Hi, we want a palm-size six-rotor toy drone with a fixed camera for next year's range, sold under our brand and built by our contract toy moulder. It's for teenagers and parents in living rooms and calm gardens, so it has to be fun for five minutes on a charge, out to 30 m from the handset. Plan on 100,000 a year. The aircraft alone, without handset or charger, should leave the factory at about $11. Black, grey and orange are our colours. Give it a face with a look of its own, and let people see after dusk which way it points.

The box tray takes 170 x 155 x 50 mm with everything fitted, and I want it under 60 g ready to fly. It must work with what we already sell: the 2.4 GHz handset, and the USB charging lead for a single 3.7 V lithium cell with a two-pin BT2.0 plug. Clips are 720p on a microSD card that people can take out themselves. Our software people write the firmware.

It will be crashed. A drift into a wall at half a metre a second shouldn't reach the blades. Customers must be able to change the battery, the blades and whatever protects them without tools. Our service desk should be able to change a motor with a small screwdriver and no soldering iron. Two limits at the factory: they'll accept one side slide in a mould at most, and the final assembly line only pushes, plugs, glues and screws. Any soldering is done by the electronics suppliers.

## Design

**Fifty grams on six rotors**

The 60 g limit is a ceiling. My own aim is 44 g, but the pieces add up to about 50 g: 11.5 g of cell, 10.7 g of motors, about 19 g of shells and covers, and the rest in electronics, guards, skids and propellers. To reach my aim, 6.6 g must still come out, first from shells and covers. In hover each rotor lifts 50.6/6 = 8.4 g. For climbing and catching a fall I want 1.5 times the weight, or 12.6 g a rotor, on a partly drained cell.

Flight hardly loads the frame. 13 g of thrust, 0.13 N, acts at most 48 mm from the centre and gives 6 N·mm. Crashes, handling and what a mould can fill set the walls.

**Small direct-driven propellers**

The rotors sit on a 96 mm circle, so neighbours are 48 mm apart. With 34 mm propellers, 14 mm stays free between discs. A 44 mm propeller would also fit the tray: 96 + 44 + 2 x 10.8 mm of guard is 162 mm. It would hover on less power, but it turns slower against more torque and needs a reduction. That means six gear pairs, six more shafts and their bearings. Brushless motors would need six three-phase controllers. At $11 I choose brushed coreless motors, 6 x 15 mm, with the propeller pressed straight onto the 0.8 mm shaft.

At 17,000 rpm a volt, the motor gives 0.56 mN·m an ampere. Hover needs about 0.3 mN·m at 37,000 rpm. Full throttle at 1.1 A gives 0.62 mN·m, and speed reaches (3.7 - 1.1 x 0.65) x 17,000 = 50,700 rpm, which I round down to 50,000. On a cell sagged to 3.3 V I expect 46,500 rpm. Thrust grows with speed squared, so that is 8.4 x (46.5/37)² = 13 g a rotor, about 1.55 times the weight. It depends on how well such small blades lift, and must be flown to be believed. The motor's own bronze sleeves carry the rotor, and the airframe adds no bearing.

Three propellers turn each way so that their torques cancel. They are orange PA6, which bends in a strike. Small pips under the clockwise blades, and under the arms that take them, keep the two hands from being mixed up.

**The cell under the board**

I allow 3.8 A in hover. Five minutes takes 0.32 Ah, or 0.40 Ah with a fifth left in the cell. A 380 mAh cell would give 4.8 minutes, so I take 450 mAh: 7.5 x 20 x 40 mm with its protection board. Full throttle draws 7 A, and all motors speeding up together about 12.3 A, within the BT2.0 plug's 15 A burst rating.

Cell and flight board side by side would make a flatter body, but the heavy cell would pull the centre of mass about 2 mm to one side. Stacked, both lie on the centre line. The cell slides into a bay from the tail, with 0.5 mm free on each side and 0.8 mm above for swelling. A slotted ABS cover closes the bay and carries the board, so nothing rests on the pouch. A foam pad takes up the length, and a PP door slides up behind the cell.

**Two shells that close into arms**

A single open frame would save a mould, but its arms would twist easily and leave the motor leads exposed. I use an upper and a lower ABS shell that meet 29.4 mm above the floor. Together they make hollow arms 6.4 mm deep, with leads inside.

Each motor stands in a cup of the lower shell. The upper shell's slit crown is pressed over the top of the can. Crush flats in both are slightly under 6 mm across, so the motor itself pins the outer end of the arm together, and one screw near the root does the rest. Everything wired belongs to the lower shell; the top carries no wire.

The tall sockets on the board stand higher than the underside of the deck. A hatch in the deck gives them room; a second one lies behind it, and the canopy covers both. The folded wire aerial stands up through the front hatch, under plastic only.

**A face, a camera and feet**

The canopy has brows and a crest. One red PC lens fills both eye openings, lit by two chips on the board's tongue. Two 3 mm lamps under the front arms mark the nose from below.

The camera hangs in its own housing under the bay, with the lens 12.7 mm above the floor. The recorder lies behind it, and the card comes out at the rear. Two PA6 skids hold the housing's lowest point 8.4 mm off the floor.

**Guards that come off by hand**

A hoop round the whole aircraft would be stiffer, but one crack would scrap all of it. I use six identical PP guards, each spanning 134° and reaching 27.8 mm from its rotor, 10.8 mm past the blade tips. An open ring slides up the motor cup, and a tongue snaps into a loop on the collar. The two struts are 1.4 mm wide and 1.2 to 1.5 mm deep. Struts 1 mm square would save 0.2 g on the aircraft, but I estimate that they keep the blades clear only up to about 0.4 m/s, and a wall at 0.5 m/s brings (0.5/0.4)² = 1.56 times the energy. What a strut can take in bending grows with its cross-section, which is over 1.8 times as large here. That gives 0.4 x √1.8 = 0.54 m/s, too small a margin to trust on an estimate. The thicker struts are also more than three times as stiff, so the rim gives less and ring and tongue feel over twice the push.

**Moulds without slides**

At 100,000 a year, injection moulding suits every plastic piece. There are eleven moulds, and only the camera housing needs a slide, for its lens opening. The eye openings are formed by a ridge across the canopy's core, and the guard loops by cavity steel that reaches down through them. The door is pulled along its thumb ledge, so its barbs and slits lie in the outline. One guard mould serves six places and one skid mould serves two.

**Leads, plugs and protection**

Motor leads leave the bottom of the can, turn up a duct beside the cup and pass through notched ribs that pinch them. They end in small keyed plugs on top of the board. Plugs cost more than soldered joints, but the final line can't solder and the service desk mustn't have to. The cell's plug stands out of the tail and is the only isolator.

There is no fuse for each motor. The board measures total current, and the firmware must cut the motors within 0.1 s of a blocked rotor. If the firmware hangs, it can't, so a watchdog chip resets the controller after 50 ms without a pulse from it, and the reset switches all six motors off. The model lists this chip with the board's others, none of which is drawn.

**Assembly and service**

Pad, lamps and motors go into the open lower shell and the camera housing under it, then the cell cover and the board, held by two shared screws. The motor plugs go in from above, the lamp and camera plugs from the side. The canopy is screwed to the upper shell over the lens, and this top is pressed over the motors and fixed by six screws from below. Skids, card, cell, door, guards and propellers follow. To change a motor, unplug the cell, pull off the propellers, guards and skids (the runners lie partly under the rear screws), take out six screws, lift off the top and unplug the motor.

**Check against the brief**

- Size: met, 152 x 138 x 43 mm over guards and hubs, in a tray of 170 x 155 x 50 mm.
- Mass under 60 g: about 50 g by calculation; to be weighed.
- Five minutes: to be tested. 0.8 x 0.45 Ah / 3.8 A gives 5.7 minutes of hover.
- 2.4 GHz handset: not shown. The board's radio must match its protocol, which I still need from you.
- 30 m range: to be tested with the handset.
- 720p on microSD: met by the bought recorder; the card comes out at the rear.
- Charging lead: met, one 3.7 V cell with a BT2.0 plug.
- Face and colours: met, with black shells, grey guards and orange propellers. Direction after dusk: lit eyes and two front lamps are meant to show it; to be tested at 30 m and from behind, where the canopy hides the eyes. If that fails, a tail lamp must be added.
- Wall at 0.5 m/s: to be tested. The struts' 0.54 m/s is only 8% over and rests on an estimate; ring and tongue must hold the harder push. Before release, all three have to be worked out for 6.3 mJ, which is 50.6 g at 0.5 m/s.
- Battery, blades and guards without tools: met.
- Motor change without soldering: met.
- One slide a mould, no soldering on the line: met.
- $11: not costed; parts, moulding and assembly must be priced before the moulds are ordered. Brushed motors, direct drive, shared moulds and a single slide serve it.

The weak spots are thrust reserve and blocked-rotor protection. If the blades lift a fifth less than I assume, the reserve falls to about 1.2, and the blades must be reshaped or weight taken off. On a full cell a blocked motor draws up to 4.2/0.65 = 6.5 A and can burn, and only the firmware can tell that a rotor is blocked. The watchdog catches a hang, but not a program that runs on and misreads the current. It must switch all six motors off within 0.1 s, to be tested with the program halted and a rotor held. The misreading stays an open hazard: each motor needs a cut-off that works without the firmware, such as a resettable fuse, and the model has none yet.

design.py (build123d, millimetres) builds the pieces and their assembly, and ends with product, the parts list, where each made piece names the folder of its shop programs. Its other words: bodies: what moves as one, the first standing still; joins: how the copies of a body hold; joints: a tree, each at 0 in the pose drawn; cables: drawn only; order: each copy with the way it comes from, and how far; show: about six seconds of the product at work; yearly: how many are made in a year; spec: the ratings, loads, sizes and flows of such a product; drives: what moves each axis; tools: tool points with their payload; balances: it walks, flies, swims or balances. Part 1 of 2:

FILE: design.py
"""Palm-sized camera hexacopter. The nose points to -y, so the aircraft's left is +x."""
import math
from functools import cache

from build123d import *


# Rotors
MOTOR_CIRCLE = 96
FRONT, SIDE, REAR = (-60, -60), (0, 9), (60, 85)  # left arms: bearing of the motor, heading of its pod
HEIGHT = 43

# Levels above the floor
DECK, SEAM, KEEL, BAY_BOTTOM = 33.2, 29.4, 26.8, 16.7
WALL, RIB_T = 1, 1.15
LIP = 0.5  # upright land on each side of the seam
ROOF_DROP = 1.3  # upright thickness of the sloping roof
KEEL_INSET = 1.4
DRAFT = 1.5

# Coreless motor 6 x 15
MOTOR_D, MOTOR_L, MOTOR_TOP = 6, 15, 32.7
MOTOR_NOSE_D, MOTOR_NOSE_H, MOTOR_CAP = 1.8, 0.4, 0.4
SHAFT_D, SHAFT_OUT = 0.8, 6
MOTOR_PLAY = 0.2  # between the can and the crown's roof; it stands on the cup's ledge
MOTOR_SEAT = (6.1, 5.9)  # the crown's bore, and across the crush flats of crown and cup
FIT = 0.1  # a side, between mouldings

# Pod, upper part
COLLAR_R, COLLAR_TOP = 6.05, 32
CROWN_R, CROWN_TOP = 4.3, 33.7
NECK_R, NECK_TOP, NECK_BORE = 1.6, 34.4, 1.2
SLITS, SLIT_W, SLIT_FROM = 6, 1, 2.4
GROOVE_R, GROOVE_TOP = (3.7, 4.85), 30.4
LOOP_R, LOOP_GAP, LOOP_W = (6.25, 7.15), 5, 7.6
LOOP_BOTTOM, LOOP_BAR_TOP, WINDOW_TOP = 28, 29, 30.6
ARM_END = 4  # the arms run into the collars up to this far from the rotor axis

# Pod, lower part
CUP_R, CUP_STEP, CUP_PAD_BOTTOM, CUP_FOOT = 4.7, 23.2, 20.3, 13.7
CUP_LOW_R, CUP_FOOT_R, CUP_FLOOR = 4.15, 3.85, 14.4
CUP_BORE, WELL_R = (6.15, 6.4), 1.6  # at the ledge and at the mouth
CUP_GRIP = 2.6  # length of the crush flat above each slot
SPIGOT_R, SPIGOT_H = 3.8, 0.8
DETENT_R, DETENT_W, DETENT_Z = 5.25, 3.4, 27.9  # under each end of the guard's ring
SLOT_ANGLES, SLOT_W, SLOT_TOP = (54, 126, 234, 306), 2.2, 22.3
DUCT_W, DUCT_REACH = 1.5, (4.2, 5.1)  # wire duct, low and high

# Propeller
HUB_D, HUB_BOTTOM, BLADE_Z = 3.6, 34.9, 39.9
BLADE = [(1, 2.6, 30), (3, 3.5, 28), (6, 4.7, 23), (9, 5, 20), (12, 4.6, 17), (14.5, 3.7, 15), (16.2, 2.3, 14), (17, 0.8, 14)]  # radius, chord, pitch angle
BLADE_T, BLADE_EDGE = (0.8, 0.5), 0.25  # thickness on the axis and at the tip, and at the edges
BLADE_CAMBER = 0.06  # rise of the mean line, as a share of the chord
PIP_D, PIP_H, PIP_R = 1.2, 0.3, 5  # a pip under each clockwise blade, and under the arms that take them
HUB_BORE = (0.9, 0.72)  # bore, and within its three crush flats

# Guard; its arcs are given as (centre outboard of the rotor axis, radius)
RIM_OUT, RIM_IN, SHELF_IN = (4, 23.8), (2.6, 23.9), (1.3, 23.4)
RIM_TOP, SHELF_TOP, GUARD_SPAN = 38.35, 38.15, 67
GUARD_T = 0.8  # the thinnest wall that fills
DIP_W, DIP_FLOOR_W, DIP_DEPTH = 9, 4, 2.3
STRUT_ANGLE, STRUT_W = 50, 1.4
STRUT = [(6, 28.6, 0, 1.5), (9, 28.6, 0, 1.5), (17, 30, 21, 1.4), (23.6, 34.2, 52, 1.2), (24.75, 37.7, 90, 1.2)]  # radius, height, slope, depth
RING_R, RING_H, RING_SPAN, RING_END = (4.8, 6.8), 1.1, 120, -2.3
TONGUE_R = 6.65
SPRING_R, SPRING_W = 5.25, 6.9  # the ring stands off the cup behind the tongue, and bends there

# Head: left halves of its outlines, from the centre line outward
NOSE = [(0, -34.5), (2.6, -31.6), (2.9, -25.8), (6.6, -25.6), (6.8, -17), (0, -17)]
JAW = [(0, -34.5), (2.6, -31.6), (6.6, -25.6), (6.8, -17), (0, -17)]
JAW_FOOT, JAW_BOTTOM = [(0, -30), (2.3, -28.8), (5.7, -24.2), (6.2, -17.5), (0, -17.5)], 23.6
JAW_PANEL = (4.2, 0.7, 28)  # length, depth and top of the sunk panel on each side
TUSK = [(SEAM - 0.2, 1.9, -34), (21.2, 1.1, -29.4), (20.3, 0.6, -28.6)]  # height, half width, front
CANOPY = [  # y, half width at the brow line, height there, height on the centre line, lean of the side
    (-35, 3.2, 32, 32.7, 4), (-30, 3.2, 34.4, 35.4, 4), (-25.6, 2.9, 36.3, 37.2, 5), (-18.7, 5.6, 36, 39.4, 14),
    (-11, 9.7, 36.2, 41.2, 30), (-4, 12.4, 36.5, 42.2, 45), (4, 13.7, 36, 42.2, 40), (13, 13.7, 35.5, 40.2, 32),
    (19, 11.3, 35, 37.6, 28), (23.3, 7.5, 34.5, 35.2, 26)]
CREST = [(0, -34.2), (2.4, -31.5), (2.6, -26), (3.4, -21.2), (4.7, -17), (6.7, -12.6), (9.3, -8.6), (8.6, -2.4), (6.2, 1.6), (2.4, 3.4)]
ARROW = [(0, -16.1), (3.8, -6.8), (2.4, -4.6), (2.4, 3.4)]
BROWS = [(0, -25.4), (18, -25.4), (18, 6.5), (11, 4), (5, 5.5), (0, 5.5)]
SHOULDER, SHOULDER_RISE = [(7, 6.8), (15.4, 7.6), (15.4, 10.2), (8.2, 9.4)], 0.7
CANOPY_FOOT = DECK - 4  # the sections run on below the deck, and are trimmed there
CREST_RISE, BROW_EDGE, TAIL_STEP, CANOPY_WALL = 0.6, 0.7, 0.35, 1.05
HORN = [(0.5, 12.6, 16.3, 35.3), (7.5, 14.2, 18.3, 35), (14, 17.3, 20.1, 34.6), (31, 21.4, 23.4, 34.1)]  # y, inner x, outer x, top
EYE = [(-25, 36), (-18.7, 35.2)]  # y and top of its two ends
SCREW_HOLE, NOSE_SCREW, CANOPY_SCREWS = 3.2, (0, -26.7), [(hand * 9.6, 8.2) for hand in (1, -1)]
NOSE_PEG = (0, -30.2, 1.6)  # x, y and diameter; the canopy is gated on its end
PEGS = [NOSE_PEG, *((hand * 22.1, 29, 1.1) for hand in (1, -1))]
HATCHES = [[(0, -16.2), (4.6, -16.2), (9.2, -9.5), (12.2, -3), (12.2, 5), (7.6, 6), (0, 6)],
           [(0, 10.4), (7.6, 10.4), (12.2, 11.4), (8.5, 19.5), (0, 20.3)]]
SPRUE_AT, SPRUE_D = (0, 8.2), 2  # the gate's stub, on the bridge between the hatches
LIGHT_WELL = [(0, -23.8), (2, -23.8), (3.9, -19.4), (0, -19.4)]

# Relief on the left side of the body, each from one point to another, and its width
DECK_RIBS, RIB_RISE = [((14.1, -24.4), (11, -15.2), 0.7), ((15.8, -4.4), (17, -6.1), 0.8)], 0.4
ROOF_GROOVES = [((24.8, -8.1), (30.9, -7), 1), ((19.3, 10.4), (23.4, 9.6), 0.7)]
KEEL_GROOVE, GROOVE_DEPTH = ((31.6, -9.3), (29.7, -7.2), 0.8), 0.3
KEEL_NICKS, NICK = [(11.1, -25.5), (22, -9.9)], (1.4, 0.45)  # diameter and height

# Battery bay, its cover and its door
BAY_FRONT, BAY_HALF_W, BAY_REAR = -22.2, 15.4, 26.8
BAY = [(0, BAY_FRONT), (BAY_HALF_W, BAY_FRONT), (BAY_HALF_W, 20), (12.8, BAY_REAR), (0, BAY_REAR)]
BAY_FLOOR = BAY_BOTTOM + WALL
RIB_W, RIB_FRONT = 5.8, -23.5  # upright rib under the jaw, which ends round the lens
NOTCH, NOTCH_X = (1.9, 1.3, 3), 11.3  # beside each skid: width, depth, height
CELL, CELL_HEAD = (20, 38, 7.5), 2  # 752038 pouch, and what its protection board adds to the length
CELL_PLAY, CELL_SWELL = 0.5, 0.8  # free beside it, and above it for swelling
CELL_PAD, PAD_SQUEEZE = (18, 6.5, 1.5), 0.4  # foam ahead of the cell
DOOR_Y, DOOR_HALF_W, DOOR_T = 24.2, 11.8, 1.2  # its inner face, half width and thickness
CELL_FRONT = DOOR_Y - CELL_HEAD - CELL[1]
BULKHEAD_Y = CELL_FRONT - CELL_PAD[2] + PAD_SQUEEZE  # the face that carries the foam
RAIL_X, RAIL_H, RAIL_FLARE = CELL[0] / 2 + CELL_PLAY, 3.8, 20  # the rails widen to the doorway from that y
JAMB_X, JAMB_Y = 10.75, 22.9  # half the doorway, and the front of its posts
CATCH_Z, DOOR_BARB, DOOR_ARM = 27.9, 0.6, (1, 23.2)  # the catches; the barbs; width and root of their arms
DOOR_LEDGE = (30, 1.1)  # rear edge and thickness of the thumb ledge
CELL_LEAD_Z, CELL_LEAD_WAY, CELL_LOOP_Y = BAY_FLOOR + CELL[2] / 2, 4.6, 43.5
COVER_Z, COVER_T = BAY_FLOOR + CELL[2] + CELL_SWELL, 1
COVER_SLOTS, COVER_SLOT, COVER_SLOT_PITCH = 4, (16, 3.4), (4.9, 18)  # two rows
LEAD_SLOT, LEAD_SLOT_AT = (5.4, 2.8), (4.6, -19.5)
VENTS, VENT, VENT_PITCH, VENT_Y = 5, (10, 1.6), 3.6, 16

# Camera housing
CAM_HALF_W, CAM_FRONT, CAM_REAR, CAM_KNEE, CAM_BOTTOM = 10.6, -21.8, 8, 15.6, 11.2
CAM_WALL = 1.1
CHIN_HALF_W, CHIN_KNEE, CHIN_BOTTOM, CHIN_REAR = 5.6, 12.5, 8.4, -10
LENS_Y, LENS_Z, LENS_HOLE = -22.7, 12.7, 3.2
CAM_HEAD, CAM_HEAD_Y = (6, 2.6), -19.2  # side and depth of the sensor block; its front
RECORDER, RECORDER_Y, RECORDER_Z = (18.2, 19, 0.8), -3.1, 13.3
CARD_SOCKET, CARD, CARD_IN = (12.4, 13, 1.6), (11, 15, 0.8), 12.4  # microSD
CARD_RIDGE = (1.5, 1)  # length of the microSD card's grip ridge, and the thickness over it
CARD_Z, CARD_SLOT = RECORDER_Z + RECORDER[2] + CARD_SOCKET[2] / 2, (11.8, 1.5)
CARD_SILL = CARD_Z - CARD[2] / 2 - 0.15  # the slot rises from here, and passes the ridge
CAM_VENTS, CAM_VENT, CAM_VENT_Y = 4, (9, 1.6), -2
EAR_X, EAR_Y, EAR_T = 12.7, -4, 1.2

# Skids
SKID_X, SKID_Y, SKID_LEGS = 13.2, -1.2, 30.5  # the pegs: from the centre line, their middle, their distance
SKID_L, SKID_W, SKID_BOW, SKID_FOOT = 57.6, 1.9, 4.4, 24.8
SKID_T, SKID_TOE = 1.8, 2.3  # height of the runner, and of its toes at the legs
SKID_BEND = [(SKID_BOW, 2.3), (3, 10), (0, BAY_BOTTOM)]  # centre line of a leg, seen from the front
SKID_LEG = (7.5, 3.2)  # fore and aft, at the top and at the foot
SKID_SHOULDER_X, SKID_SHOULDER = (-1.9, 1.7), (8.5, 0.8)  # the flange that bears under the bay: its sides, length and thickness
SKID_PEG_X, SKID_PEG_L, SKID_SOCKET_H = (-1.35, 0.85), 6.2, 4.5
SKID_SLIT, SKID_PRONG = 1, 0.9  # each peg is a post and a sprung prong
SKID_BARB, SKID_LEAN = 0.55, 25  # the barb's back leans, so that a firm pull lets it go

# Screws and lamps
PILOT_D, CLEAR_D, BOSS_D = 1.1, 1.6, 3  # for tapping screws 1.4
SCREW_AT = {FRONT: (18.7, 0), SIDE: (26, 0), REAR: (24, 2.4)}  # back from each motor and aside
BOSS_JOINT = 29  # the bosses of the two shells meet here, above the leads
GUIDES = {FRONT: [(8.7, 0)], SIDE: [(9, 0), (20, 2.2)], REAR: [(9, 0.3), (18, 3.4)]}  # notched ribs that pinch the motor leads, placed likewise
LAMP_BACK, LAMP_SEAT = 13.7, 26.2
LAMP_D, LAMP_FLANGE_D, LAMP_FLANGE_H, LAMP_PITCH = 3, 3.8, 1, 2.5  # T-1 lamp

# Flight board: its sockets, all but the cell's, face up and its chips down
BOARD = [(0, -22.8), (3.2, -22.8), (3.2, -13), (4.2, -12), (11, -12), (12, -11), (12, 4.8), (14.4, 6.6), (14.4, 9.8), (12, 11.6), (12, 18), (5, 25), (0, 25)]
BOARD_Z, BOARD_T = 29.2, 0.8
BOARD_TOP = BOARD_Z + BOARD_T
BOARD_SCREWS = [(hand * 12.4, 8.2) for hand in (1, -1)]
BOARD_RESTS, BOARD_PINS = ([(hand * x, y) for hand in (1, -1)] for x, y in ((10.4, -10.9), (10.4, 17.3)))
PIN_D, SPACER_D = 1, 3.6
MOTOR_PORTS = {FRONT: (8, -11.3, -90), SIDE: (11.3, -3.2, 0), REAR: (11.3, 13.4, 0)}  # mouth x, y and the way it faces
LAMP_PORT, CAMERA_PORT, CELL_PORT = (8.8, 2.7, 0), (0, -11.3, -90), (0, 28, 90)
SH, BT2 = (1, 4.25, 2.9), (2.5, 6.5, 3.2)  # JST SH and BT2.0 sockets: pitch, depth, height
ACH, ACH_PITCH = (4.3, 4.2, 1.4), 1.2  # JST ACH socket
ACH_PLUG, ACH_LIP = (3.2, 2.8, 1.15), 0.5
PLUG_OUT, CELL_PLUG_OUT, PLUG_GRIP = 1.8, 6, 0.03
AERIAL_AT = (-4.8, -3.6)
RECORDER_PAD, PAD_CORNER = (10, 10, 1.5), 1
WIRE_D, CELL_WIRE_D = 0.55, 1.5  # 0.05 and 0.35 mm2
WIRE_Z = 28.5  # in the arms

ARMS = [(FRONT, 1), (SIDE, 1), (REAR, 1), (REAR, -1), (SIDE, -1), (FRONT, -1)]  # anticlockwise; 1 is left
BASE = (Align.CENTER, Align.CENTER, Align.MIN)
HANG = (Align.CENTER, Align.CENTER, Align.MAX)


# ---------------------------------------------------------------- layout

def on_arm(arm, back=0.0, aside=0.0, hand=1):
    """A point in plan, back from the motor along its arm, and aside."""
    bearing, heading = map(math.radians, arm)
    x = MOTOR_CIRCLE / 2 * math.cos(bearing) - back * math.cos(heading) - aside * math.sin(heading)
    y = MOTOR_CIRCLE / 2 * math.sin(bearing) - back * math.sin(heading) + aside * math.cos(heading)
    return hand * x, y


def facing(angle, hand):
    return angle if hand > 0 else 180 - angle


def mirrored(half):
    """The closed outline of which this is the left half."""
    return [p for p in half if p[0]] + [p for p in half[-1:] if not p[0] and p[1] != half[-2][1]] + \
        [(-x, y) for x, y in reversed(half) if x] + [p for p in half[:1] if not p[0] and p[1] != half[1][1]]


def inset(points, by):
    """An anticlockwise outline with every side moved inward."""
    moved = []
    for before, here, after in zip(points[-1:] + points, points, points[1:] + points[:1]):
        a, b = ((Vector(q) - Vector(p)).normalized().rotate(Axis.Z, 90) for p, q in ((before, here), (here, after)))
        corner = Vector(here) + (a + b) * (by / (1 + a.dot(b)))
        moved.append((corner.X, corner.Y))
    return moved


def taper(height, angle=DRAFT):
    return abs(height) * math.tan(math.radians(angle))


def outline(points, plane):
    """A polygon on a plane, or level at that height."""
    with BuildSketch(plane if isinstance(plane, Plane) else Plane.XY.offset(plane)) as sketch:
        Polygon(*points, align=None)
    return sketch.sketch


def faceted(sections):
    """A ruled loft through polygons, whose flat sides are true planes."""
    body = Solid.make_loft([section.face().outer_wire() for section in sections], ruled=True)
    return Solid(Shell([Face(Wire.make_polygon([edge @ 0 for edge in side.outer_wire().order_edges()])) if side.is_planar else side for side in body.faces()]))


def oblong(x0, x1, y0, y1):
    return [(x0, y0), (x1, y0), (x1, y1), (x0, y1)]


def sided(points, hand):
    """An anticlockwise outline on the left, or its image on the right."""
    return [(hand * x, y) for x, y in points][::hand]


def stripe(start, end, width):
    a, b = Vector(start), Vector(end)
    aside = (b - a).normalized().rotate(Axis.Z, 90) * width / 2
    return [(p.X, p.Y) for p in (a - aside, b - aside, b + aside, a + aside)]


def rib(plan, foot, top):
    """An upright rib or block, drafted."""
    return faceted([outline(plan, foot), outline(inset(plan, taper(top - foot, 0.6)), top)])


# The faceted body, left half from nose to tail: each corner on the seam, and where its crease meets the deck
FACETS = [
    ((6.5, -24.2), (6.1, -18.7)),
    (on_arm(FRONT, 19.5, -3.9), on_arm(FRONT, 19.5, -0.3)),
    (on_arm(FRONT, ARM_END, -3.7), on_arm(FRONT, ARM_END, -0.3)),
    (on_arm(FRONT, ARM_END, 3.7), on_arm(FRONT, ARM_END, 0.3)),
    (on_arm(FRONT, 19.5, 3.9), on_arm(FRONT, 19.5, 0.3)),
    ((16.6, -15.6), (11.3, -13.2)),
    (on_arm(SIDE, 29.3, -7), on_arm(SIDE, 29.8, -0.3)),
    (on_arm(SIDE, ARM_END, -4.3), on_arm(SIDE, ARM_END, -0.3)),
    (on_arm(SIDE, ARM_END, 4.3), on_arm(SIDE, ARM_END, 0.3)),
    (on_arm(SIDE, 21, 5.8), on_arm(SIDE, 22, 0.3)),
    ((21.8, 6), (16.4, -2.5)),
    ((23.4, 13.4), (19.9, 13.6)),
    (on_arm(REAR, ARM_END, -4.3), on_arm(REAR, ARM_END, -1)),
    (on_arm(REAR, ARM_END, 4.3), on_arm(REAR, ARM_END, 1)),
    ((15.6, 22), (17, 13.8)),
    ((13.2, 27), (10.9, 23.6))]
SEAM_LINE = mirrored([low for low, high in FACETS])
DECK_LINE = mirrored([high for low, high in FACETS])
PODS = [Location((*on_arm(arm, hand=hand), 0), facing(arm[1], hand)) for arm, hand in ARMS]
ARM_SCREWS = [on_arm(arm, *SCREW_AT[arm], hand) for arm, hand in ARMS]
LAMPS = [Location((*on_arm(FRONT, LAMP_BACK, hand=hand), LAMP_SEAT), facing(FRONT[1], hand)) for hand in (1, -1)]
SKID_SOCKETS = [(hand * SKID_X, SKID_Y + end * SKID_LEGS / 2) for hand in (1, -1) for end in (1, -1)]
EARS = [(EAR_X, EAR_Y), (-EAR_X, EAR_Y)]
CAM_PINS = [(hand * (CAM_HALF_W - 1.4), CAM_FRONT + 3) for hand in (1, -1)]


# ---------------------------------------------------------------- upper shell

@cache
def roof(drop=0.0):
    """The faceted top of body and arms; dropped, it is the room under them."""
    with BuildPart() as body:
        add(faceted([outline(SEAM_LINE, SEAM + LIP - drop), outline(DECK_LINE, DECK - drop)]))
    return body.part


@cache
def head_room():
    # The hollow behind the cheeks, for the board's tongue
    with BuildPart() as room:
        plan = mirrored([(0, -33), (1.5, -31), (1.8, -24.6), (5.6, -24.5), (5.6, -16), (0, -16)])
        extrude(outline(plan, SEAM - 1), amount=DECK - ROOF_DROP - SEAM + 1)
    return room.part


@cache
def collar():
    """Collar, crown and neck over a motor, with the loop for the guard's tongue on +x."""
    with BuildPart() as pod:
        with BuildSketch(Plane.XZ) as section:
            Polygon((0, SEAM), (COLLAR_R, SEAM), (COLLAR_R, COLLAR_TOP), (CROWN_R, COLLAR_TOP), (CROWN_R - 0.15, CROWN_TOP),
                    (NECK_R, CROWN_TOP), (NECK_R, NECK_TOP), (0, NECK_TOP), align=None)
            fillet(section.vertices().group_by(Axis.Y)[1].sort_by(Axis.X)[-1], 0.6)
            fillet(section.vertices().group_by(Axis.Y)[-2].sort_by(Axis.X)[-1], 0.9)
        revolve(axis=Axis.Z)
        with BuildPart() as loop:
            with BuildSketch(Plane.XZ):
                Polygon((LOOP_R[0], LOOP_BOTTOM), (LOOP_R[1], LOOP_BOTTOM), (LOOP_R[1], WINDOW_TOP - 0.3), (COLLAR_R + 0.1, COLLAR_TOP - 0.5),
                        (COLLAR_R - 0.4, COLLAR_TOP - 0.5), (COLLAR_R - 0.4, SEAM), (LOOP_R[0], SEAM), align=None)
            revolve(axis=Axis.Z)
            with Locations((0, 0, SEAM)):
                Box(2 * LOOP_R[1], LOOP_W, 8, align=(Align.MIN, Align.CENTER, Align.CENTER), mode=Mode.INTERSECT)
            with Locations((0, 0, LOOP_BAR_TOP)):
                Box(4 * LOOP_R[1], LOOP_GAP, 8, align=BASE, mode=Mode.SUBTRACT)
    return pod.part


@cache
def collar_room():
    # Motor seat, the groove for the cup's spigot and the window for the guard's tongue
    seat, nose, top = MOTOR_SEAT[1] / 2 - 0.05, MOTOR_NOSE_D / 2 + FIT, MOTOR_TOP + MOTOR_PLAY
    with BuildPart() as room:
        with BuildSketch(Plane.XZ):
            Polygon((0, SEAM - 0.2), (GROOVE_R[1], SEAM - 0.2), (GROOVE_R[1], GROOVE_TOP), (GROOVE_R[0], GROOVE_TOP), (GROOVE_R[0], SEAM),
                    (seat + 0.3, SEAM), (seat, SEAM + 0.3), (seat, MOTOR_TOP), (seat - 0.3, top), (nose, top), (nose, MOTOR_TOP + MOTOR_NOSE_H),
                    (NECK_BORE / 2, MOTOR_TOP + MOTOR_NOSE_H + 0.2), (NECK_BORE / 2, NECK_TOP), (0, NECK_TOP), align=None)
        revolve(axis=Axis.Z)
        with BuildSketch(Plane.XY.offset(SEAM)):
            Circle(MOTOR_SEAT[0] / 2)
            RegularPolygon(MOTOR_SEAT[1] / 2, SLITS, major_radius=False, rotation=180 / SLITS, mode=Mode.INTERSECT)
        extrude(amount=MOTOR_TOP - SEAM)
        with BuildSketch(Plane.XY.offset(SEAM - 0.2)):
            Circle(COLLAR_R)
            with Locations((GROOVE_R[0] + 0.1, 0)):
                Rectangle(COLLAR_R, LOOP_GAP, align=(Align.MIN, Align.CENTER), mode=Mode.INTERSECT)
        extrude(amount=WINDOW_TOP - SEAM + 0.2)
    return room.part


@cache
def crown_slits():
    with BuildPart() as slits:
        with Locations((0, 0, COLLAR_TOP + 0.1)), PolarLocations(SLIT_FROM, SLITS, 180 / SLITS):
            Box(CROWN_R + 0.1 - SLIT_FROM, SLIT_W, 2, align=(Align.MIN, Align.CENTER, Align.MIN))
    return slits.part


@cache
def make_upper_shell():
    nose, jaw = mirrored(NOSE), mirrored(JAW)
    under_deck = DECK - ROOF_DROP
    with BuildPart() as shell:
        add(roof())
        extrude(outline(SEAM_LINE, SEAM), amount=LIP)
        add(faceted([outline(inset(nose, 0.05), SEAM), outline(inset(nose, 0.2), DECK)]))  # nose and cheeks
        add(faceted([outline(jaw, SEAM), outline(inset(jaw, 0.5), SEAM + 1.2)]))  # upper lip
        with Locations(*PODS):
            add(collar())
        for hand in (1, -1):  # ribs that carry the arms' ridges onto the deck
            add([rib(sided(stripe(*ridge), hand), DECK - 0.5, DECK + RIB_RISE) for ridge in DECK_RIBS])
        with BuildPart(mode=Mode.SUBTRACT):  # a slot in each side arm, and a panel line at the root of each rear arm
            for hand in (1, -1):
                for groove in ROOF_GROOVES:
                    extrude(outline(sided(stripe(*groove), hand), SEAM + LIP), amount=DECK - SEAM)
            add(roof(GROOVE_DEPTH), mode=Mode.SUBTRACT)
        add([roof(ROOF_DROP), head_room()], mode=Mode.SUBTRACT)
        with Locations(*PODS):
            add(collar_room(), mode=Mode.SUBTRACT)
            add(crown_slits(), mode=Mode.SUBTRACT)
        for opening in (*HATCHES, LIGHT_WELL):
            extrude(outline(mirrored(opening), under_deck - 0.2), amount=2, mode=Mode.SUBTRACT)

        # Bosses of the arm screws, the gate's stub, and holes for the canopy's pegs and screws
        with Locations(*[(*at, BOSS_JOINT) for at in ARM_SCREWS]):
            Cone(BOSS_D / 2 - 0.05, BOSS_D / 2, under_deck + 0.15 - BOSS_JOINT, align=BASE)
            add(pilot_hole(SCREW_HOLE), mode=Mode.SUBTRACT)
        with Locations((*SPRUE_AT, DECK)):
            Cone(SPRUE_D / 2 + 0.1, SPRUE_D / 2, NECK_TOP - DECK, align=BASE)
        for x, y, d in PEGS:
            with Locations((x, y, DECK)):
                Cylinder(d / 2 + FIT, 2, align=HANG, mode=Mode.SUBTRACT)
        with Locations(*[(*at, DECK) for at in (NOSE_SCREW, *CANOPY_SCREWS)]):
            Cylinder(CLEAR_D / 2, 3, align=HANG, mode=Mode.SUBTRACT)
    return shell.part


# ---------------------------------------------------------------- canopy and eyes

def canopy_section(y, half, brow, top, lean, shrink):
    """A leaning side up to the brow's upright edge, and an arc from there to the crease on the centre line."""
    half, brow, top = half - 0.9 * shrink, brow - 0.6 * shrink, top - shrink
    under = (half + 0.04, brow - BROW_EDGE)
    foot = under[0] + taper(under[1] - CANOPY_FOOT, lean)
    with BuildSketch(Plane.XZ.offset(-y)) as section:
        with BuildLine():
            Polyline((-half, brow), (-under[0], under[1]), (-foot, CANOPY_FOOT), (foot, CANOPY_FOOT), under, (half, brow))
            for hand in (1, -1):
                ThreePointArc((hand * half, brow), (hand * 0.56 * half, top - 0.36 * (top - brow)), (0, top))
        make_face()
    return section.sketch


@cache
def dome(shrink=0.0):
    with BuildPart() as body:
        loft([canopy_section(*row, shrink) for row in CANOPY])
    return body.part


def crest_plan():
    """The crest from the nose to its two wings, with the arrow sunk into it."""
    with BuildSketch(Plane.XY.offset(DECK - 1)) as plan:
        with BuildLine():
            for hand in (1, -1):
                edge, arrow = ([(hand * x, y) for x, y in points] for points in (CREST, ARROW))
                Polyline(*edge[:3])
                Spline(*edge[2:7])
                Spline(*edge[6:])
                Polyline(*arrow)
        make_face()
    return plan.sketch


@cache
def canopy_room():
    # Hollow
    with BuildPart() as room:
        for shrink, y0, y1 in ((CANOPY_WALL, -24.2, 3), (CANOPY_WALL + TAIL_STEP, 2, 22)):
            with BuildPart():
                add(dome(shrink))
                extrude(outline(oblong(-20, 20, y0, y1), DECK - 1), amount=12, mode=Mode.INTERSECT)
    return room.part


@cache
def eye_window(play=0.0):
    """Both eye openings, as one cut across the head."""
    (front, high), (rear, low) = EYE
    with BuildPart() as window:
        side = [(front + play, DECK - 1), (rear - play, DECK - 1), (rear - play, low - play), (front + play, high - play)]
        extrude(outline(side, Plane.YZ), amount=8, both=True)
    return window.part


def pilot_hole(depth):
    # With a lead-in, and a coned end that follows the screw's point
    r = PILOT_D / 2
    with BuildPart() as hole:
        with BuildSketch(Plane.XZ):
            Polygon((0, 0), (r + 0.2, 0), (r, 0.3), (r, depth - 0.6), (0.2, depth), (0, depth), align=None)
        revolve(axis=Axis.Z)
    return hole.part


@cache
def make_canopy():
    with BuildPart() as canopy:
        with BuildPart():  # brows
            add(dome())
            extrude(outline(mirrored(BROWS), DECK - 1), amount=12, mode=Mode.INTERSECT)
        with BuildPart():  # tail, a step lower
            add(dome(TAIL_STEP))
            extrude(outline(oblong(-20, 20, 0, 23.2), DECK - 1), amount=12, mode=Mode.INTERSECT)
        with BuildPart():  # crest
            with Locations((0, 0, CREST_RISE)):
                add(dome())
            extrude(crest_plan(), amount=12, dir=(0, 0, 1), mode=Mode.INTERSECT)
        with BuildPart():  # a raised shoulder behind each brow
            with Locations((0, 0, SHOULDER_RISE)):
                add(dome())
            with BuildSketch(Plane.XY.offset(DECK - 1)):
                for hand in (1, -1):
                    Polygon(*sided(SHOULDER, hand), align=None)
            extrude(amount=12, mode=Mode.INTERSECT)
        with BuildPart():  # horns along the rear arms
            for hand in (1, -1):
                add(faceted([outline([(hand * x, z) for x, z in ((inner, DECK - 1), (outer, DECK - 1), (outer - 0.1, top - 0.15), (inner + 0.1, top))], Plane.XZ.offset(-y))
                      for y, inner, outer, top in HORN]))
        split(bisect_by=Plane.XY.offset(DECK))
        add(canopy_room(), mode=Mode.SUBTRACT)
        add(eye_window(), mode=Mode.SUBTRACT)

        # Posts and holes for its three screws, and pegs that locate nose and horns
        with BuildPart():
            with Locations(*[(x, y, DECK) for x, y in CANOPY_SCREWS]):
                Cone(BOSS_D / 2 - 0.1, BOSS_D / 2, 7, align=BASE)
            add(dome(TAIL_STEP + 0.5), mode=Mode.INTERSECT)
        with Locations(*[(*at, DECK) for at in (NOSE_SCREW, *CANOPY_SCREWS)]):
            add(pilot_hole(SCREW_HOLE), mode=Mode.SUBTRACT)
        for x, y, d in PEGS:
            with Locations((x, y, DECK - ROOF_DROP)):
                Cylinder(d / 2, ROOF_DROP, align=BASE)
                Cone(d / 2 - 0.2, d / 2, 0.3, align=HANG)
    return canopy.part


@cache
def make_eye_lens():
    """Both eyes in one block, lit from below by two lamps on the board."""
    with BuildPart() as lens:
        face = mirrored([(0, EYE[0][0]), (3, EYE[0][0]), (5.9, EYE[1][0]), (0, EYE[1][0])])
        add(faceted([outline(face, DECK), outline([(x - math.copysign(0.4, x), y) for x, y in face], DECK + 3)]))
        add(eye_window(0.1), mode=Mode.INTERSECT)
        extrude(outline(inset(mirrored(LIGHT_WELL), 0.1), DECK), amount=-0.7)  # spigot
        extrude(outline(inset(mirrored(LIGHT_WELL), 1.1), DECK - 1), amount=2, mode=Mode.SUBTRACT)
    return lens.part


# ---------------------------------------------------------------- lower shell

@cache
def cup():
    """A motor cup with four slots; the wire duct lies on -x, toward the arm."""
    with BuildPart() as pod:
        with BuildSketch(Plane.XZ):
            Polygon((0, CUP_FLOOR), (2.75, CUP_FLOOR), (2.9, CUP_FOOT), (CUP_FOOT_R, CUP_FOOT), (CUP_LOW_R, CUP_STEP - 0.3), (CUP_R - 0.15, CUP_STEP),
                    (CUP_R, DETENT_Z - 0.3), (CUP_R, SEAM), (0, SEAM), align=None)
        revolve(axis=Axis.Z)
        with BuildPart():  # detents: a long ramp for the guard's ring to climb, a short one that it rests on
            with BuildSketch(Plane.XZ):
                root = CUP_R - 0.2
                Polygon((root, DETENT_Z - 1.6), (DETENT_R, DETENT_Z - 0.08), (DETENT_R, DETENT_Z + 0.08), (root, DETENT_Z + 0.08 + taper(DETENT_R - root, 30)), align=None)
            revolve(axis=Axis.Z)
            add(faceted([outline(oblong(-w, w, -2 * DETENT_R, 2 * DETENT_R), DETENT_Z + z)
                         for z in (-2, 0, 1) for w in [DETENT_W / 2 - taper(z)]]), mode=Mode.INTERSECT)
        with BuildPart():  # pad on the outer side
            with Locations((0, 0, CUP_PAD_BOTTOM)):
                Cone(CUP_R - 0.15, CUP_R - 0.05, 6, align=BASE)
            add(faceted([outline(oblong(0, 6, -w, w), z) for w, z in ((1.7, CUP_PAD_BOTTOM), (1.85, CUP_PAD_BOTTOM + 6))]), mode=Mode.INTERSECT)
        half = DUCT_W / 2 + WALL
        add(faceted([outline(oblong(-reach, -2, -w, w), z) for reach, w, z in (
            (3.7, half - 0.05, CUP_FLOOR), (DUCT_REACH[0] + WALL, half, CUP_FLOOR + 2), (DUCT_REACH[1] + WALL + 0.3, half + 0.3, SEAM - 0.3))]))
        with BuildPart():  # spigot, open toward the arm
            with BuildSketch(Plane.XZ):
                Polygon((SPIGOT_R, SEAM), (CUP_R, SEAM), (CUP_R - 0.02, SEAM + SPIGOT_H - 0.3), (CUP_R - 0.25, SEAM + SPIGOT_H), (SPIGOT_R + 0.02, SEAM + SPIGOT_H), align=None)
            revolve(axis=Axis.Z)
            split(bisect_by=Plane.YZ.offset(-2))
        for angle in SLOT_ANGLES:
            add(faceted([outline(oblong(root, 6, -w / 2, w / 2), z).rotate(Axis.Z, angle)
                  for root, w, z in ((2.55, SLOT_W + 0.25, CUP_FOOT - 0.1), (2.7, SLOT_W, SLOT_TOP))]), mode=Mode.SUBTRACT)
    return pod.part


@cache
def cup_room():
    # The bore down to the motor's ledge, its crush flats, and the well and duct for the leads
    ledge, floor = MOTOR_TOP - MOTOR_L, CUP_FLOOR + WALL
    with BuildPart() as room:
        with BuildSketch(Plane.XZ):
            Polygon((0, floor), (WELL_R - 0.05, floor), (WELL_R, ledge), (CUP_BORE[0] / 2, ledge), (CUP_BORE[1] / 2, SEAM - 0.3),
                    (CUP_BORE[1] / 2 + 0.25, SEAM), (0, SEAM), align=None)
        revolve(axis=Axis.Z)
        slope, grip, grip_top = math.radians(SLOT_ANGLES[0]), MOTOR_SEAT[1] / 2 + 0.015, SLOT_TOP + CUP_GRIP
        add(faceted([outline(mirrored([(0, -r / math.sin(slope)), (r / math.cos(slope), 0), (0, r / math.sin(slope))]), z)
                     for r, z in ((grip - taper(grip_top - floor, 0.7), floor), (grip, grip_top), (grip + 0.8, SEAM))]), mode=Mode.INTERSECT)
        add(faceted([outline(oblong(-reach, 0, -w / 2, w / 2), z) for reach, w, z in (
            (3.2, DUCT_W - 0.05, floor), (DUCT_REACH[0], DUCT_W, floor + 1.4), (DUCT_REACH[1], DUCT_W + 0.3, KEEL + 0.2), (DUCT_REACH[1] + 1, DUCT_W + 0.5, SEAM))]))
    return room.part


def bay_plan(z, wall=0.0):
    return outline(inset(mirrored(BAY), wall + taper(SEAM - z)), z)


@cache
def lower_room():
    # The hollow of pan, jaw and bay
    foot = mirrored(JAW_FOOT)
    with BuildPart() as room:
        add(faceted([outline(inset(SEAM_LINE, KEEL_INSET + 0.45), KEEL + WALL), outline(inset(SEAM_LINE, WALL - 0.1), SEAM)]))
        add(faceted([bay_plan(BAY_FLOOR, WALL), bay_plan(SEAM, WALL)]))
        add(faceted([outline(inset(foot, WALL + 0.1), JAW_BOTTOM + WALL), outline(inset(mirrored(JAW), WALL + 0.4), SEAM)]))
        with Locations(*PODS):
            add(cup_room())
        with Locations(*LAMPS):
            Cylinder(LAMP_FLANGE_D / 2 + 0.1, SEAM - LAMP_SEAT, align=BASE)
    return room.part


@cache
def doorway():
    # The opening in the tail, and the grooves that the door slides up, which widen above the catches
    with BuildPart() as way:
        add(faceted([outline(oblong(-w, w, DOOR_Y, BAY_REAR + 1), z) for w, z in ((JAMB_X - FIT, BAY_BOTTOM), (JAMB_X + 0.05, SEAM))]))
        door = oblong(-DOOR_HALF_W, DOOR_HALF_W, DOOR_Y, DOOR_Y + DOOR_T)
        add(faceted([outline(inset(door, -play), z) for play, z in ((FIT, BAY_BOTTOM), (FIT + taper(SEAM - BAY_BOTTOM, 0.55), SEAM))]))
        with Locations((0, DOOR_Y + DOOR_T / 2, CATCH_Z)):
            Box(2 * (DOOR_HALF_W + DOOR_BARB + 2 * FIT), DOOR_T + 5 * FIT, SEAM - CATCH_Z, align=BASE)
    return way.part


@cache
def bay_fittings():
    # A bulkhead and two rails round the cell, the door's posts, the skids' sockets and the screw bosses
    foot, outer, ahead = BAY_FLOOR - 0.1, BAY_HALF_W + 1, BULKHEAD_Y - RIB_T
    with BuildPart() as fittings:
        add(rib(oblong(-RAIL_X - RIB_T, RAIL_X + RIB_T, ahead, BULKHEAD_Y), foot, COVER_Z))
        add(rib(oblong(-RIB_T / 2, RIB_T / 2, BAY_FRONT, ahead), foot, COVER_Z + COVER_T))  # its brace, which also locates the cover
        add(rib(oblong(-RIB_T / 2, RIB_T / 2, ahead - 0.5, ahead + 0.5), foot, COVER_Z))
        rail = oblong(RAIL_X, RAIL_X + RIB_T, ahead + 0.2, RAIL_FLARE + 0.2)
        flare = [(RAIL_X, RAIL_FLARE), (RAIL_X + RIB_T + 0.1, RAIL_FLARE), (JAMB_X + RIB_T, JAMB_Y + 0.2), (JAMB_X, JAMB_Y + 0.2)]
        pad = oblong(NOTCH_X - NOTCH[0] / 2 - WALL, SKID_X, BAY_FRONT, BAY_FRONT + NOTCH[1] + WALL + 0.1)
        half = SKID_PEG_L / 2 + 1.2
        blocks = [(rail, BAY_FLOOR + RAIL_H), (flare, COVER_Z), (oblong(JAMB_X, outer, JAMB_Y, BAY_REAR), SEAM), (pad, BAY_BOTTOM + NOTCH[2] + WALL),
                  *((oblong(RAIL_X + 0.2, outer, y - half if y > 0 else BAY_FRONT, y + half), BAY_BOTTOM + SKID_SOCKET_H) for x, y in SKID_SOCKETS[:2]),
                  *((oblong(RAIL_X + 0.2, outer, y - 1.7, y + 1.7), top) for (x, y), top in ((EARS[0], BAY_BOTTOM + SKID_SOCKET_H), (BOARD_SCREWS[0], COVER_Z)))]
        for hand in (1, -1):
            add([rib(sided(plan, hand), foot, top) for plan, top in blocks])
        add(faceted([bay_plan(BAY_BOTTOM, 0.4), bay_plan(SEAM, 0.4)]), mode=Mode.INTERSECT)
        with Locations(*[(x, y, COVER_Z) for x, y in BOARD_SCREWS]):
            Cone(PILOT_D / 2 - 0.025, PILOT_D / 2 + 0.025, 4.6, align=HANG, mode=Mode.SUBTRACT)
            Cone(PILOT_D / 2, PILOT_D / 2 + 0.25, 0.3, align=HANG, mode=Mode.SUBTRACT)
    return fittings.part


def pan(wall=0.0):
    """The sloping underside of body and arms, or what lies that far inside it."""
    return faceted([outline(inset(SEAM_LINE, KEEL_INSET + wall), KEEL), outline(inset(SEAM_LINE, wall), SEAM - LIP)])


@cache
def wire_guides():
    # Ribs across the arms, each with a notch that pinches a pair of leads
    with BuildPart() as guides:
        for pod, (arm, hand) in zip(PODS, ARMS):
            for back, aside in GUIDES[arm]:
                with Locations(pod * Pos(-back, 0, KEEL + WALL - 0.1)):
                    Box(RIB_T, 14, SEAM - KEEL - WALL - 0.1, align=BASE)
                with Locations(pod * Pos(-back, hand * aside, KEEL)):
                    Box(2 * WALL, 2 * WIRE_D, SEAM - KEEL, align=BASE, mode=Mode.SUBTRACT)
        add(faceted([outline(inset(SEAM_LINE, KEEL_INSET), KEEL + WALL / 2), outline(inset(SEAM_LINE, WALL / 3), SEAM)]), mode=Mode.INTERSECT)
    return guides.part


@cache
def bay_holes():
    with BuildPart() as holes:
        with Locations((NOTCH_X, BAY_FRONT, BAY_BOTTOM), (-NOTCH_X, BAY_FRONT, BAY_BOTTOM)):  # notches in the front
            Box(NOTCH[0], 2 * NOTCH[1], NOTCH[2], align=BASE)
        for x, y in SKID_SOCKETS:  # slots for the skids' pegs
            peg = oblong(*sorted(x + math.copysign(1, x) * side for side in SKID_PEG_X), y - SKID_PEG_L / 2, y + SKID_PEG_L / 2)
            add(faceted([outline(inset(peg, -play), BAY_BOTTOM + z) for play, z in ((FIT + 0.15, 0), (FIT + 0.04, 0.3), (FIT, SKID_SOCKET_H))]))
        with Locations(*[(x, y, BAY_BOTTOM) for x, y in EARS]):  # pilot holes for the camera housing's screws
            Cylinder(PILOT_D / 2, 3.5, align=BASE)
            Cone(PILOT_D / 2 + 0.25, PILOT_D / 2, 0.3, align=BASE)
        with Locations(*[(x, y, BAY_BOTTOM) for x, y in BOARD_SCREWS]):  # the board's bosses are cored from below
            Cone(0.9, 0.8, 3.7, align=BASE)
    return holes.part


@cache
def make_lower_shell():
    jaw = mirrored(JAW)
    with BuildPart() as shell:
        extrude(outline(SEAM_LINE, SEAM - LIP), amount=LIP)
        add(pan())
        with BuildPart(mode=Mode.SUBTRACT):  # a slanting line under each side arm
            for hand in (1, -1):
                extrude(outline(sided(stripe(*KEEL_GROOVE), hand), KEEL), amount=SEAM - LIP - KEEL)
            add(pan(GROOVE_DEPTH), mode=Mode.SUBTRACT)
        with Locations(*[(hand * x, y, KEEL) for x, y in KEEL_NICKS for hand in (1, -1)]):  # nicks in the keel's edge
            Cylinder(NICK[0] / 2, NICK[1], align=BASE, mode=Mode.SUBTRACT)
        add(faceted([bay_plan(BAY_BOTTOM), bay_plan(SEAM - 0.2)]))
        with BuildPart():  # jaw, with a sunk panel on each side
            add(faceted([outline(mirrored(JAW_FOOT), JAW_BOTTOM), outline(jaw, SEAM - LIP), outline(jaw, SEAM)]))
            length, depth, top = JAW_PANEL
            for hand in (1, -1):
                a, b = (Vector(hand * x, y) for x, y in JAW_FOOT[1:3])
                plan = oblong(-length / 2, length / 2, *sorted((-hand * 0.15, -hand * 4)))
                with Locations(Location((a + b) / 2, math.degrees(math.atan2(b.Y - a.Y, b.X - a.X)))):
                    add(faceted([outline(plan, JAW_BOTTOM), outline(inset(plan, depth), top)]), mode=Mode.SUBTRACT)
        add(faceted([outline(oblong(-w, w, front, BAY_FRONT + 0.5), z) for z, w, front in TUSK]))
        add(faceted([outline(oblong(-w, w, RIB_FRONT - out, BAY_FRONT + 0.6), z) for w, out, z in ((RIB_W / 2, 0, BAY_BOTTOM), (RIB_W / 2 + 0.15, 0.15, JAW_BOTTOM + 0.3))]))
        with Locations(*PODS):
            add(cup())
        with Locations(*LAMPS), Locations((0, 0, -WALL)):  # lamp sockets
            Cone(LAMP_D / 2 + 0.6, LAMP_FLANGE_D / 2 + 1, WALL, align=BASE)
        with Locations(*LAMPS):
            Cone(LAMP_FLANGE_D / 2 + 1, LAMP_FLANGE_D / 2 + 1.1, 2, align=BASE)
        with Locations(*[(*at, KEEL + 0.3) for at in ARM_SCREWS]):  # rims round the screw heads
            Cone(2.45, 2.6, 1.3, align=HANG)
        add(lower_room(), mode=Mode.SUBTRACT)
        add([bay_fittings(), wire_guides()])
        add([bay_holes(), doorway()], mode=Mode.SUBTRACT)

        with BuildSketch(Plane.YZ):  # the upper lip of the card slot, with its lead-in
            inner, low = CAM_REAR - CAM_WALL, CARD_SILL + CARD_SLOT[1]
            Polygon((inner, low), (CAM_REAR - 0.5, low), (CAM_REAR, low + 0.5), (CAM_REAR, BAY_BOTTOM), (inner, BAY_BOTTOM), align=None)
        extrude(amount=CARD_SLOT[0] / 2 - FIT, both=True)
        with Locations(*[pod * Pos(-GUIDES[arm][0][0], 0, KEEL) for pod, (arm, hand) in zip(PODS[1::2], ARMS[1::2])]):  # pips
            Cone(PIP_D / 2 - 0.1, PIP_D / 2, PIP_H, align=HANG)
        with Locations(*[(*at, KEEL + WALL) for at in ARM_SCREWS]):  # the leads lie beside these collars
            Cylinder(BOSS_D / 2, BOSS_JOINT - KEEL - WALL, align=BASE)
        with Locations(*[(*at, KEEL) for at in ARM_SCREWS]):
            Cylinder(CLEAR_D / 2, 3, align=BASE, mode=Mode.SUBTRACT)
            Cylinder(1.5, 2, align=HANG, mode=Mode.SUBTRACT)
        with Locations(*LAMPS):
            Cylinder(LAMP_D / 2 + FIT, 2, align=HANG, mode=Mode.SUBTRACT)
        with BuildSketch(Plane.XY.offset(BAY_BOTTOM)):  # the camera lead's slot, holes for the housing's pins, vents
            with Locations(LEAD_SLOT_AT):
                RectangleRounded(*LEAD_SLOT, 0.6)
            with Locations(*CAM_PINS):
                Circle(0.6 + FIT)
            with Locations((0, VENT_Y)), GridLocations(VENT_PITCH, 1, VENTS, 1):
                SlotOverall(*VENT, rotation=90)
        extrude(amount=WALL, mode=Mode.SUBTRACT)
    return shell.part


# ---------------------------------------------------------------- camera housing

def tub(half, knee, bottom, rear, rear_foot, wall):
    """A tray under the bay whose front leans back below the knee."""
    levels = ((BAY_BOTTOM + bool(wall), 0, rear), (knee + wall / 4, 0, rear), (bottom + wall, (knee - bottom - wall) * 0.36, rear_foot))
    return [outline(inset(oblong(-half, half, CAM_FRONT + back, y), wall + taper(BAY_BOTTOM - z)), z) for z, back, y in levels]


@cache
def housing_room():
    # Hollow
    with BuildPart() as room:
        add(faceted(tub(CAM_HALF_W, CAM_KNEE, CAM_BOTTOM, CAM_REAR, CAM_REAR - 0.4, CAM_WALL)))
        add(faceted(tub(CHIN_HALF_W, CHIN_KNEE, CHIN_BOTTOM, CHIN_REAR, CHIN_REAR - 2, CAM_WALL)))
        with BuildSketch(Plane.YZ):  # the card slot, down to its sill and lead-in
            inner, sill, outside = CAM_REAR - CAM_WALL - 0.3, CARD_SILL, CAM_REAR + 1.5
            Polygon((inner, sill), (CAM_REAR - 0.6, sill), (CAM_REAR, sill - 0.5), (outside, sill - 0.5), (outside, BAY_BOTTOM + 1), (inner, BAY_BOTTOM + 1), align=None)
        extrude(amount=CARD_SLOT[0] / 2, both=True)
    return room.part


@cache
def make_camera_housing():
    with BuildPart() as housing:
        add(faceted(tub(CAM_HALF_W, CAM_KNEE, CAM_BOTTOM, CAM_REAR, CAM_REAR - 0.4, 0)))
        add(faceted(tub(CHIN_HALF_W, CHIN_KNEE, CHIN_BOTTOM, CHIN_REAR, CHIN_REAR - 2, 0)))
        with BuildPart():  # rib that ends round the lens
            with BuildSketch(Plane.XZ.offset(-RIB_FRONT)):
                with BuildLine():
                    r = RIB_W / 2 - taper(BAY_BOTTOM - LENS_Z)
                    Polyline((-r, LENS_Z), (-RIB_W / 2, BAY_BOTTOM), (RIB_W / 2, BAY_BOTTOM), (r, LENS_Z))
                    ThreePointArc((r, LENS_Z), (0, LENS_Z - r), (-r, LENS_Z))
                make_face()
            extrude(amount=3.2, dir=(0, 1, 0))
            split(bisect_by=Plane((0, RIB_FRONT, BAY_BOTTOM), z_dir=(0, 1, taper(1))))
        with BuildSketch(Plane.XY.offset(BAY_BOTTOM)):  # ears
            with Locations((0, EAR_Y)):
                SlotCenterToCenter(2 * EAR_X, 4)
            with Locations(*EARS):
                Circle(CLEAR_D / 2, mode=Mode.SUBTRACT)
        extrude(amount=-EAR_T)
        add(housing_room(), mode=Mode.SUBTRACT)
        with Locations(Plane.XZ.offset(-CAM_FRONT).location * Pos(0, LENS_Z)):
            Cylinder(LENS_HOLE / 2, 5, mode=Mode.SUBTRACT)
        with BuildSketch(Plane.XY.offset(CAM_BOTTOM)):  # vents under the video chip
            with Locations((0, CAM_VENT_Y)), GridLocations(VENT_PITCH, 1, CAM_VENTS, 1):
                SlotOverall(*CAM_VENT, rotation=90)
        extrude(amount=CAM_WALL, mode=Mode.SUBTRACT)

        # Ledges and stops for the recorder, and the two locating pins
        floor = CAM_BOTTOM + CAM_WALL - 0.1
        with Locations((0, RECORDER_Y, floor)), GridLocations(RECORDER[0] - 0.6, RECORDER[1] - 5, 2, 2):
            Box(2, CAM_WALL, RECORDER_Z - floor, align=BASE)
        with Locations((0, RECORDER_Y - RECORDER[1] / 2 - CAM_WALL / 2 - 0.05, floor)), GridLocations(RECORDER[0] - 1.6, 1, 2, 1):
            Box(3, CAM_WALL, 2.4, align=BASE)
        with Locations(*[(x, y, floor) for x, y in CAM_PINS]):
            Cone(1, 0.9, BAY_BOTTOM - floor, align=BASE)
        with Locations(*[(x, y, BAY_BOTTOM) for x, y in CAM_PINS]):
            Cone(0.6, 0.45, 0.8, align=BASE)
    return housing.part

# ---------------------------------------------------------------- cover, door, skid, guard, propellers

@cache
def make_cell_cover():
    # The bay's roof: it keeps the cell from the board and the leads, and carries the board
    front, rear, half = BULKHEAD_Y - RIB_T + FIT, JAMB_Y - FIT, RAIL_X + RIB_T
    x, y = BOARD_SCREWS[0]
    top = COVER_Z + COVER_T
    with BuildPart() as cover:
        with BuildSketch(Plane.XY.offset(COVER_Z)):
            with Locations((0, (front + rear) / 2)):
                RectangleRounded(2 * half, rear - front, 0.5)
                with GridLocations(*COVER_SLOT_PITCH, COVER_SLOTS, 2):
                    SlotOverall(*COVER_SLOT, rotation=90, mode=Mode.SUBTRACT)
            with Locations((0, y)):  # ears, which fit between the bay's walls
                SlotCenterToCenter(2 * x, SPACER_D)
            with Locations((0, CELL_PORT[1] - BT2[1] - 0.05)):  # the cell's socket bears on the end of this notch
                Rectangle(nose_of(BT2, 2)[1] + 1 + 2 * FIT, 3, align=(Align.CENTER, Align.MIN), mode=Mode.SUBTRACT)
        extrude(amount=COVER_T)
        with Locations(*[(*at, top) for at in BOARD_SCREWS]):
            Cone(SPACER_D / 2, SPACER_D / 2 - 0.05, BOARD_Z - top, align=BASE)
            Cylinder(CLEAR_D / 2, 6, mode=Mode.SUBTRACT)
        with Locations(*[(*at, top) for at in BOARD_RESTS + BOARD_PINS]):
            Cone(0.9, 0.85, BOARD_Z - top, align=BASE)
        with Locations(*[(*at, BOARD_Z) for at in BOARD_PINS]):
            Cylinder(PIN_D / 2, BOARD_T, align=BASE)
        with Locations(*[(*at, BOARD_TOP) for at in BOARD_PINS]):
            Cone(PIN_D / 2, PIN_D / 2 - 0.2, 0.3, align=BASE)
    return cover.part


@cache
def make_battery_door():
    # It slides up two grooves, whose lips take the cell's push; two sprung barbs only keep it up, and 5 N on the ledge free it
    (arm, root), (reach, thick) = DOOR_ARM, DOOR_LEDGE
    low, top = BAY_BOTTOM - thick, BOARD_Z - FIT
    ramp = CATCH_Z - 2 * FIT  # the barb's back rises at 45 degrees through the catch's edge
    socket, lead = nose_of(BT2, 2)[1] + 1 + 4 * FIT, CELL_LEAD_Z - CELL_WIRE_D / 2 - 2 * FIT
    with BuildPart() as door:
        with BuildSketch(Plane.XZ.offset(-DOOR_Y)):
            Polygon(*mirrored([(0, low), (DOOR_HALF_W, low), (DOOR_HALF_W, ramp), (DOOR_HALF_W + DOOR_BARB, ramp + DOOR_BARB),
                               (DOOR_HALF_W + DOOR_BARB, ramp + DOOR_BARB + 0.1), (DOOR_HALF_W - 0.1, top), (0, top)]), align=None)
            with Locations((0, top)):
                with GridLocations(2 * DOOR_HALF_W - 3 * arm, 1, 2, 1):  # slits behind the arms
                    SlotOverall(2 * (top - root), arm, rotation=90, mode=Mode.SUBTRACT)
                RectangleRounded(socket, 2 * (BT2[2] + FIT), 0.3, mode=Mode.SUBTRACT)
                RectangleRounded(CELL_LEAD_WAY, 2 * (top - lead), 0.8, mode=Mode.SUBTRACT)
        extrude(amount=DOOR_T, dir=(0, 1, 0))
        lead_in = [(DOOR_Y, top - 1.2), (DOOR_Y + DOOR_T / 2, top), (DOOR_Y, top)]  # it eases the cell into the foam
        extrude(outline(lead_in, Plane.YZ), amount=DOOR_HALF_W - 1.5 * arm, both=True, mode=Mode.SUBTRACT)
        with BuildPart() as ledge:  # it stops under the lips, and stiffens the plate
            plan = oblong(-DOOR_HALF_W, DOOR_HALF_W, low, BAY_BOTTOM)
            add(faceted([outline(plan, Plane.XZ.offset(-DOOR_Y - DOOR_T)), outline(inset(plan, 0.06), Plane.XZ.offset(-reach))]))
            fillet(ledge.edges().filter_by(Axis.Z).group_by(Axis.Y)[-1], 2.5)
    return door.part


@cache
def make_skid():
    """A runner on two bowed legs; the legs' tops lie on x = 0, and +x is outboard."""
    top, (wide, slim) = SKID_LEGS / 2, SKID_LEG
    knee, heel = SKID_FOOT - 2.4, SKID_FOOT - slim
    with BuildPart() as skid:
        with BuildSketch(Plane.YZ):
            with BuildLine():
                Polyline((0, 0), (SKID_L / 2 - 0.6, 0), (SKID_L / 2, 0.3), (SKID_L / 2, 1), (SKID_FOOT, SKID_TOE))
                ThreePointArc((SKID_FOOT, SKID_TOE), (knee, 9.5), (top + wide / 2, BAY_BOTTOM))
                Line((top + wide / 2, BAY_BOTTOM), (top - wide / 2, BAY_BOTTOM))
                ThreePointArc((top - wide / 2, BAY_BOTTOM), (knee - slim - 1.2, 9.5), (heel, SKID_T + 1))
                Polyline((heel, SKID_T + 1), (heel - 1, SKID_T), (0, SKID_T), (0, 0))
            make_face()
            mirror(about=Plane.YZ)
        extrude(amount=8, both=True)
        with BuildSketch(Plane.XZ):
            with BuildLine():
                outer, inner = ([(x + side * SKID_W / 2, z) for x, z in SKID_BEND] for side in (1, -1))
                ThreePointArc(*outer)
                ThreePointArc(*inner)
                Line(outer[-1], inner[-1])
                Polyline(outer[0], (outer[0][0], 0), (inner[0][0], 0), inner[0])
            make_face()
        extrude(amount=SKID_L, both=True, mode=Mode.INTERSECT)
        with Locations((sum(SKID_SHOULDER_X) / 2, 0, BAY_BOTTOM)), GridLocations(1, SKID_LEGS, 1, 2):  # shoulders
            Box(SKID_SHOULDER_X[1] - SKID_SHOULDER_X[0], *SKID_SHOULDER, align=HANG)
        with BuildSketch(Plane.YZ.offset(SKID_PEG_X[0])):  # pegs
            half, tip = SKID_PEG_L / 2, SKID_SOCKET_H + 1.6
            crest = SKID_SOCKET_H + taper(SKID_BARB - FIT, SKID_LEAN) + 0.03
            with Locations((top, BAY_BOTTOM)):
                Polygon((-half, 0), (half, 0), (half, tip - 0.5), (half - 0.5, tip), (0.2 - half, tip), (-half - SKID_BARB, crest + 0.2),
                        (-half - SKID_BARB, crest), (-half, crest - taper(SKID_BARB, SKID_LEAN)), align=None)
            mirror(about=Plane.YZ)
        extrude(amount=SKID_PEG_X[1] - SKID_PEG_X[0])
        with BuildSketch(Plane.YZ):  # the slits that free the prongs
            with Locations((0, BAY_BOTTOM + tip)), GridLocations(2 * (top - half + SKID_PRONG) + SKID_SLIT, 1, 2, 1):
                SlotOverall(2 * tip + 0.6, SKID_SLIT, rotation=90)
        extrude(amount=3, both=True, mode=Mode.SUBTRACT)
    return skid.part


def band(outer, inner, span, z):
    """The strip between two of the guard's arcs, span degrees to each side."""
    with BuildSketch(Plane.XY.offset(z)) as strip:
        with Locations((outer[0], 0)):
            Circle(outer[1])
        with Locations((inner[0], 0)):
            Circle(inner[1], mode=Mode.SUBTRACT)
        x, y = 40 * math.cos(math.radians(span)), 40 * math.sin(math.radians(span))
        Polygon((0, 0), (x, -y), (40, -y), (40, y), (x, y), align=None, mode=Mode.INTERSECT)
    return strip.sketch


def dip_line(z):
    """The shelf's run across the guard, with its dip in the middle."""
    half = [(DIP_FLOOR_W / 2, z - DIP_DEPTH), (DIP_W / 2, z), (30, z)]
    return [(-y, h) for y, h in reversed(half)] + half


@cache
def make_guard():
    """On its rotor's axis; +x is outboard."""
    ring_top = SEAM - 0.05
    with BuildPart() as guard:
        extrude(band(RIM_IN, SHELF_IN, GUARD_SPAN, RIM_TOP - 5), amount=5)  # shelf
        under = [(y + math.copysign(0.3, y), z) for y, z in dip_line(SHELF_TOP - GUARD_T)]
        extrude(outline(under + dip_line(SHELF_TOP)[::-1], Plane.YZ), amount=30, dir=(1, 0, 0), mode=Mode.INTERSECT)
        extrude(band(RIM_OUT, RIM_IN, GUARD_SPAN, RIM_TOP), amount=-GUARD_T)  # rim
        for angle in (STRUT_ANGLE, -STRUT_ANGLE):
            with BuildSketch(Plane.XZ.rotated((0, 0, angle))):
                with BuildLine():
                    above, below = ([Vector(r, z) + Vector(0, way * depth / 2).rotate(Axis.Z, slope) for r, z, slope, depth in STRUT] for way in (1, -1))
                    for edge in (above, below):
                        Line(*edge[:2])
                        ThreePointArc(*edge[1:4])
                        Line(*edge[3:])
                    Line(above[0], below[0])
                    Line(above[-1], below[-1])
                make_face()
            extrude(amount=STRUT_W / 2, both=True)
        with BuildPart():  # open ring, narrowed where the loop hangs past it
            extrude(band((0, RING_R[1]), (0, RING_R[0]), RING_SPAN, ring_top), amount=-RING_H)
            split(bisect_by=Plane.YZ.offset(RING_END))
            with BuildSketch(Plane.XY.offset(ring_top)):
                Rectangle(10, LOOP_W + 0.3, align=(Align.MIN, Align.CENTER))
                Circle(LOOP_R[0] - 0.2, mode=Mode.SUBTRACT)
            extrude(amount=-RING_H, mode=Mode.SUBTRACT)
            with BuildSketch(Plane.XY.offset(ring_top)):
                Rectangle(10, SPRING_W, align=(Align.MIN, Align.CENTER))
                Circle(SPRING_R, mode=Mode.INTERSECT)
            extrude(amount=-RING_H, mode=Mode.SUBTRACT)
        with BuildPart():  # tongue with its lead-in; a fingernail in the loop's window frees it
            with BuildSketch(Plane.XZ):
                catch, top = LOOP_BAR_TOP + 0.15, WINDOW_TOP - 2 * FIT
                Polygon((SPRING_R, catch), (TONGUE_R, catch), (TONGUE_R, catch + 0.4), (LOOP_R[0] - 0.15, top), (SPRING_R, top), align=None)
            revolve(axis=Axis.Z)
            with Locations((0, 0, SEAM)):
                Box(10, LOOP_GAP - 0.3, 6, align=(Align.MIN, Align.CENTER, Align.CENTER), mode=Mode.INTERSECT)
    return guard.part


def mean_line(chord, pitch):
    """Trailing edge, middle and leading edge of a blade's section."""
    along = Vector(chord / 2, 0).rotate(Axis.Z, pitch)
    middle = Vector(0, BLADE_Z)
    return middle - along, middle + along.rotate(Axis.Z, 90) * 2 * BLADE_CAMBER, middle + along
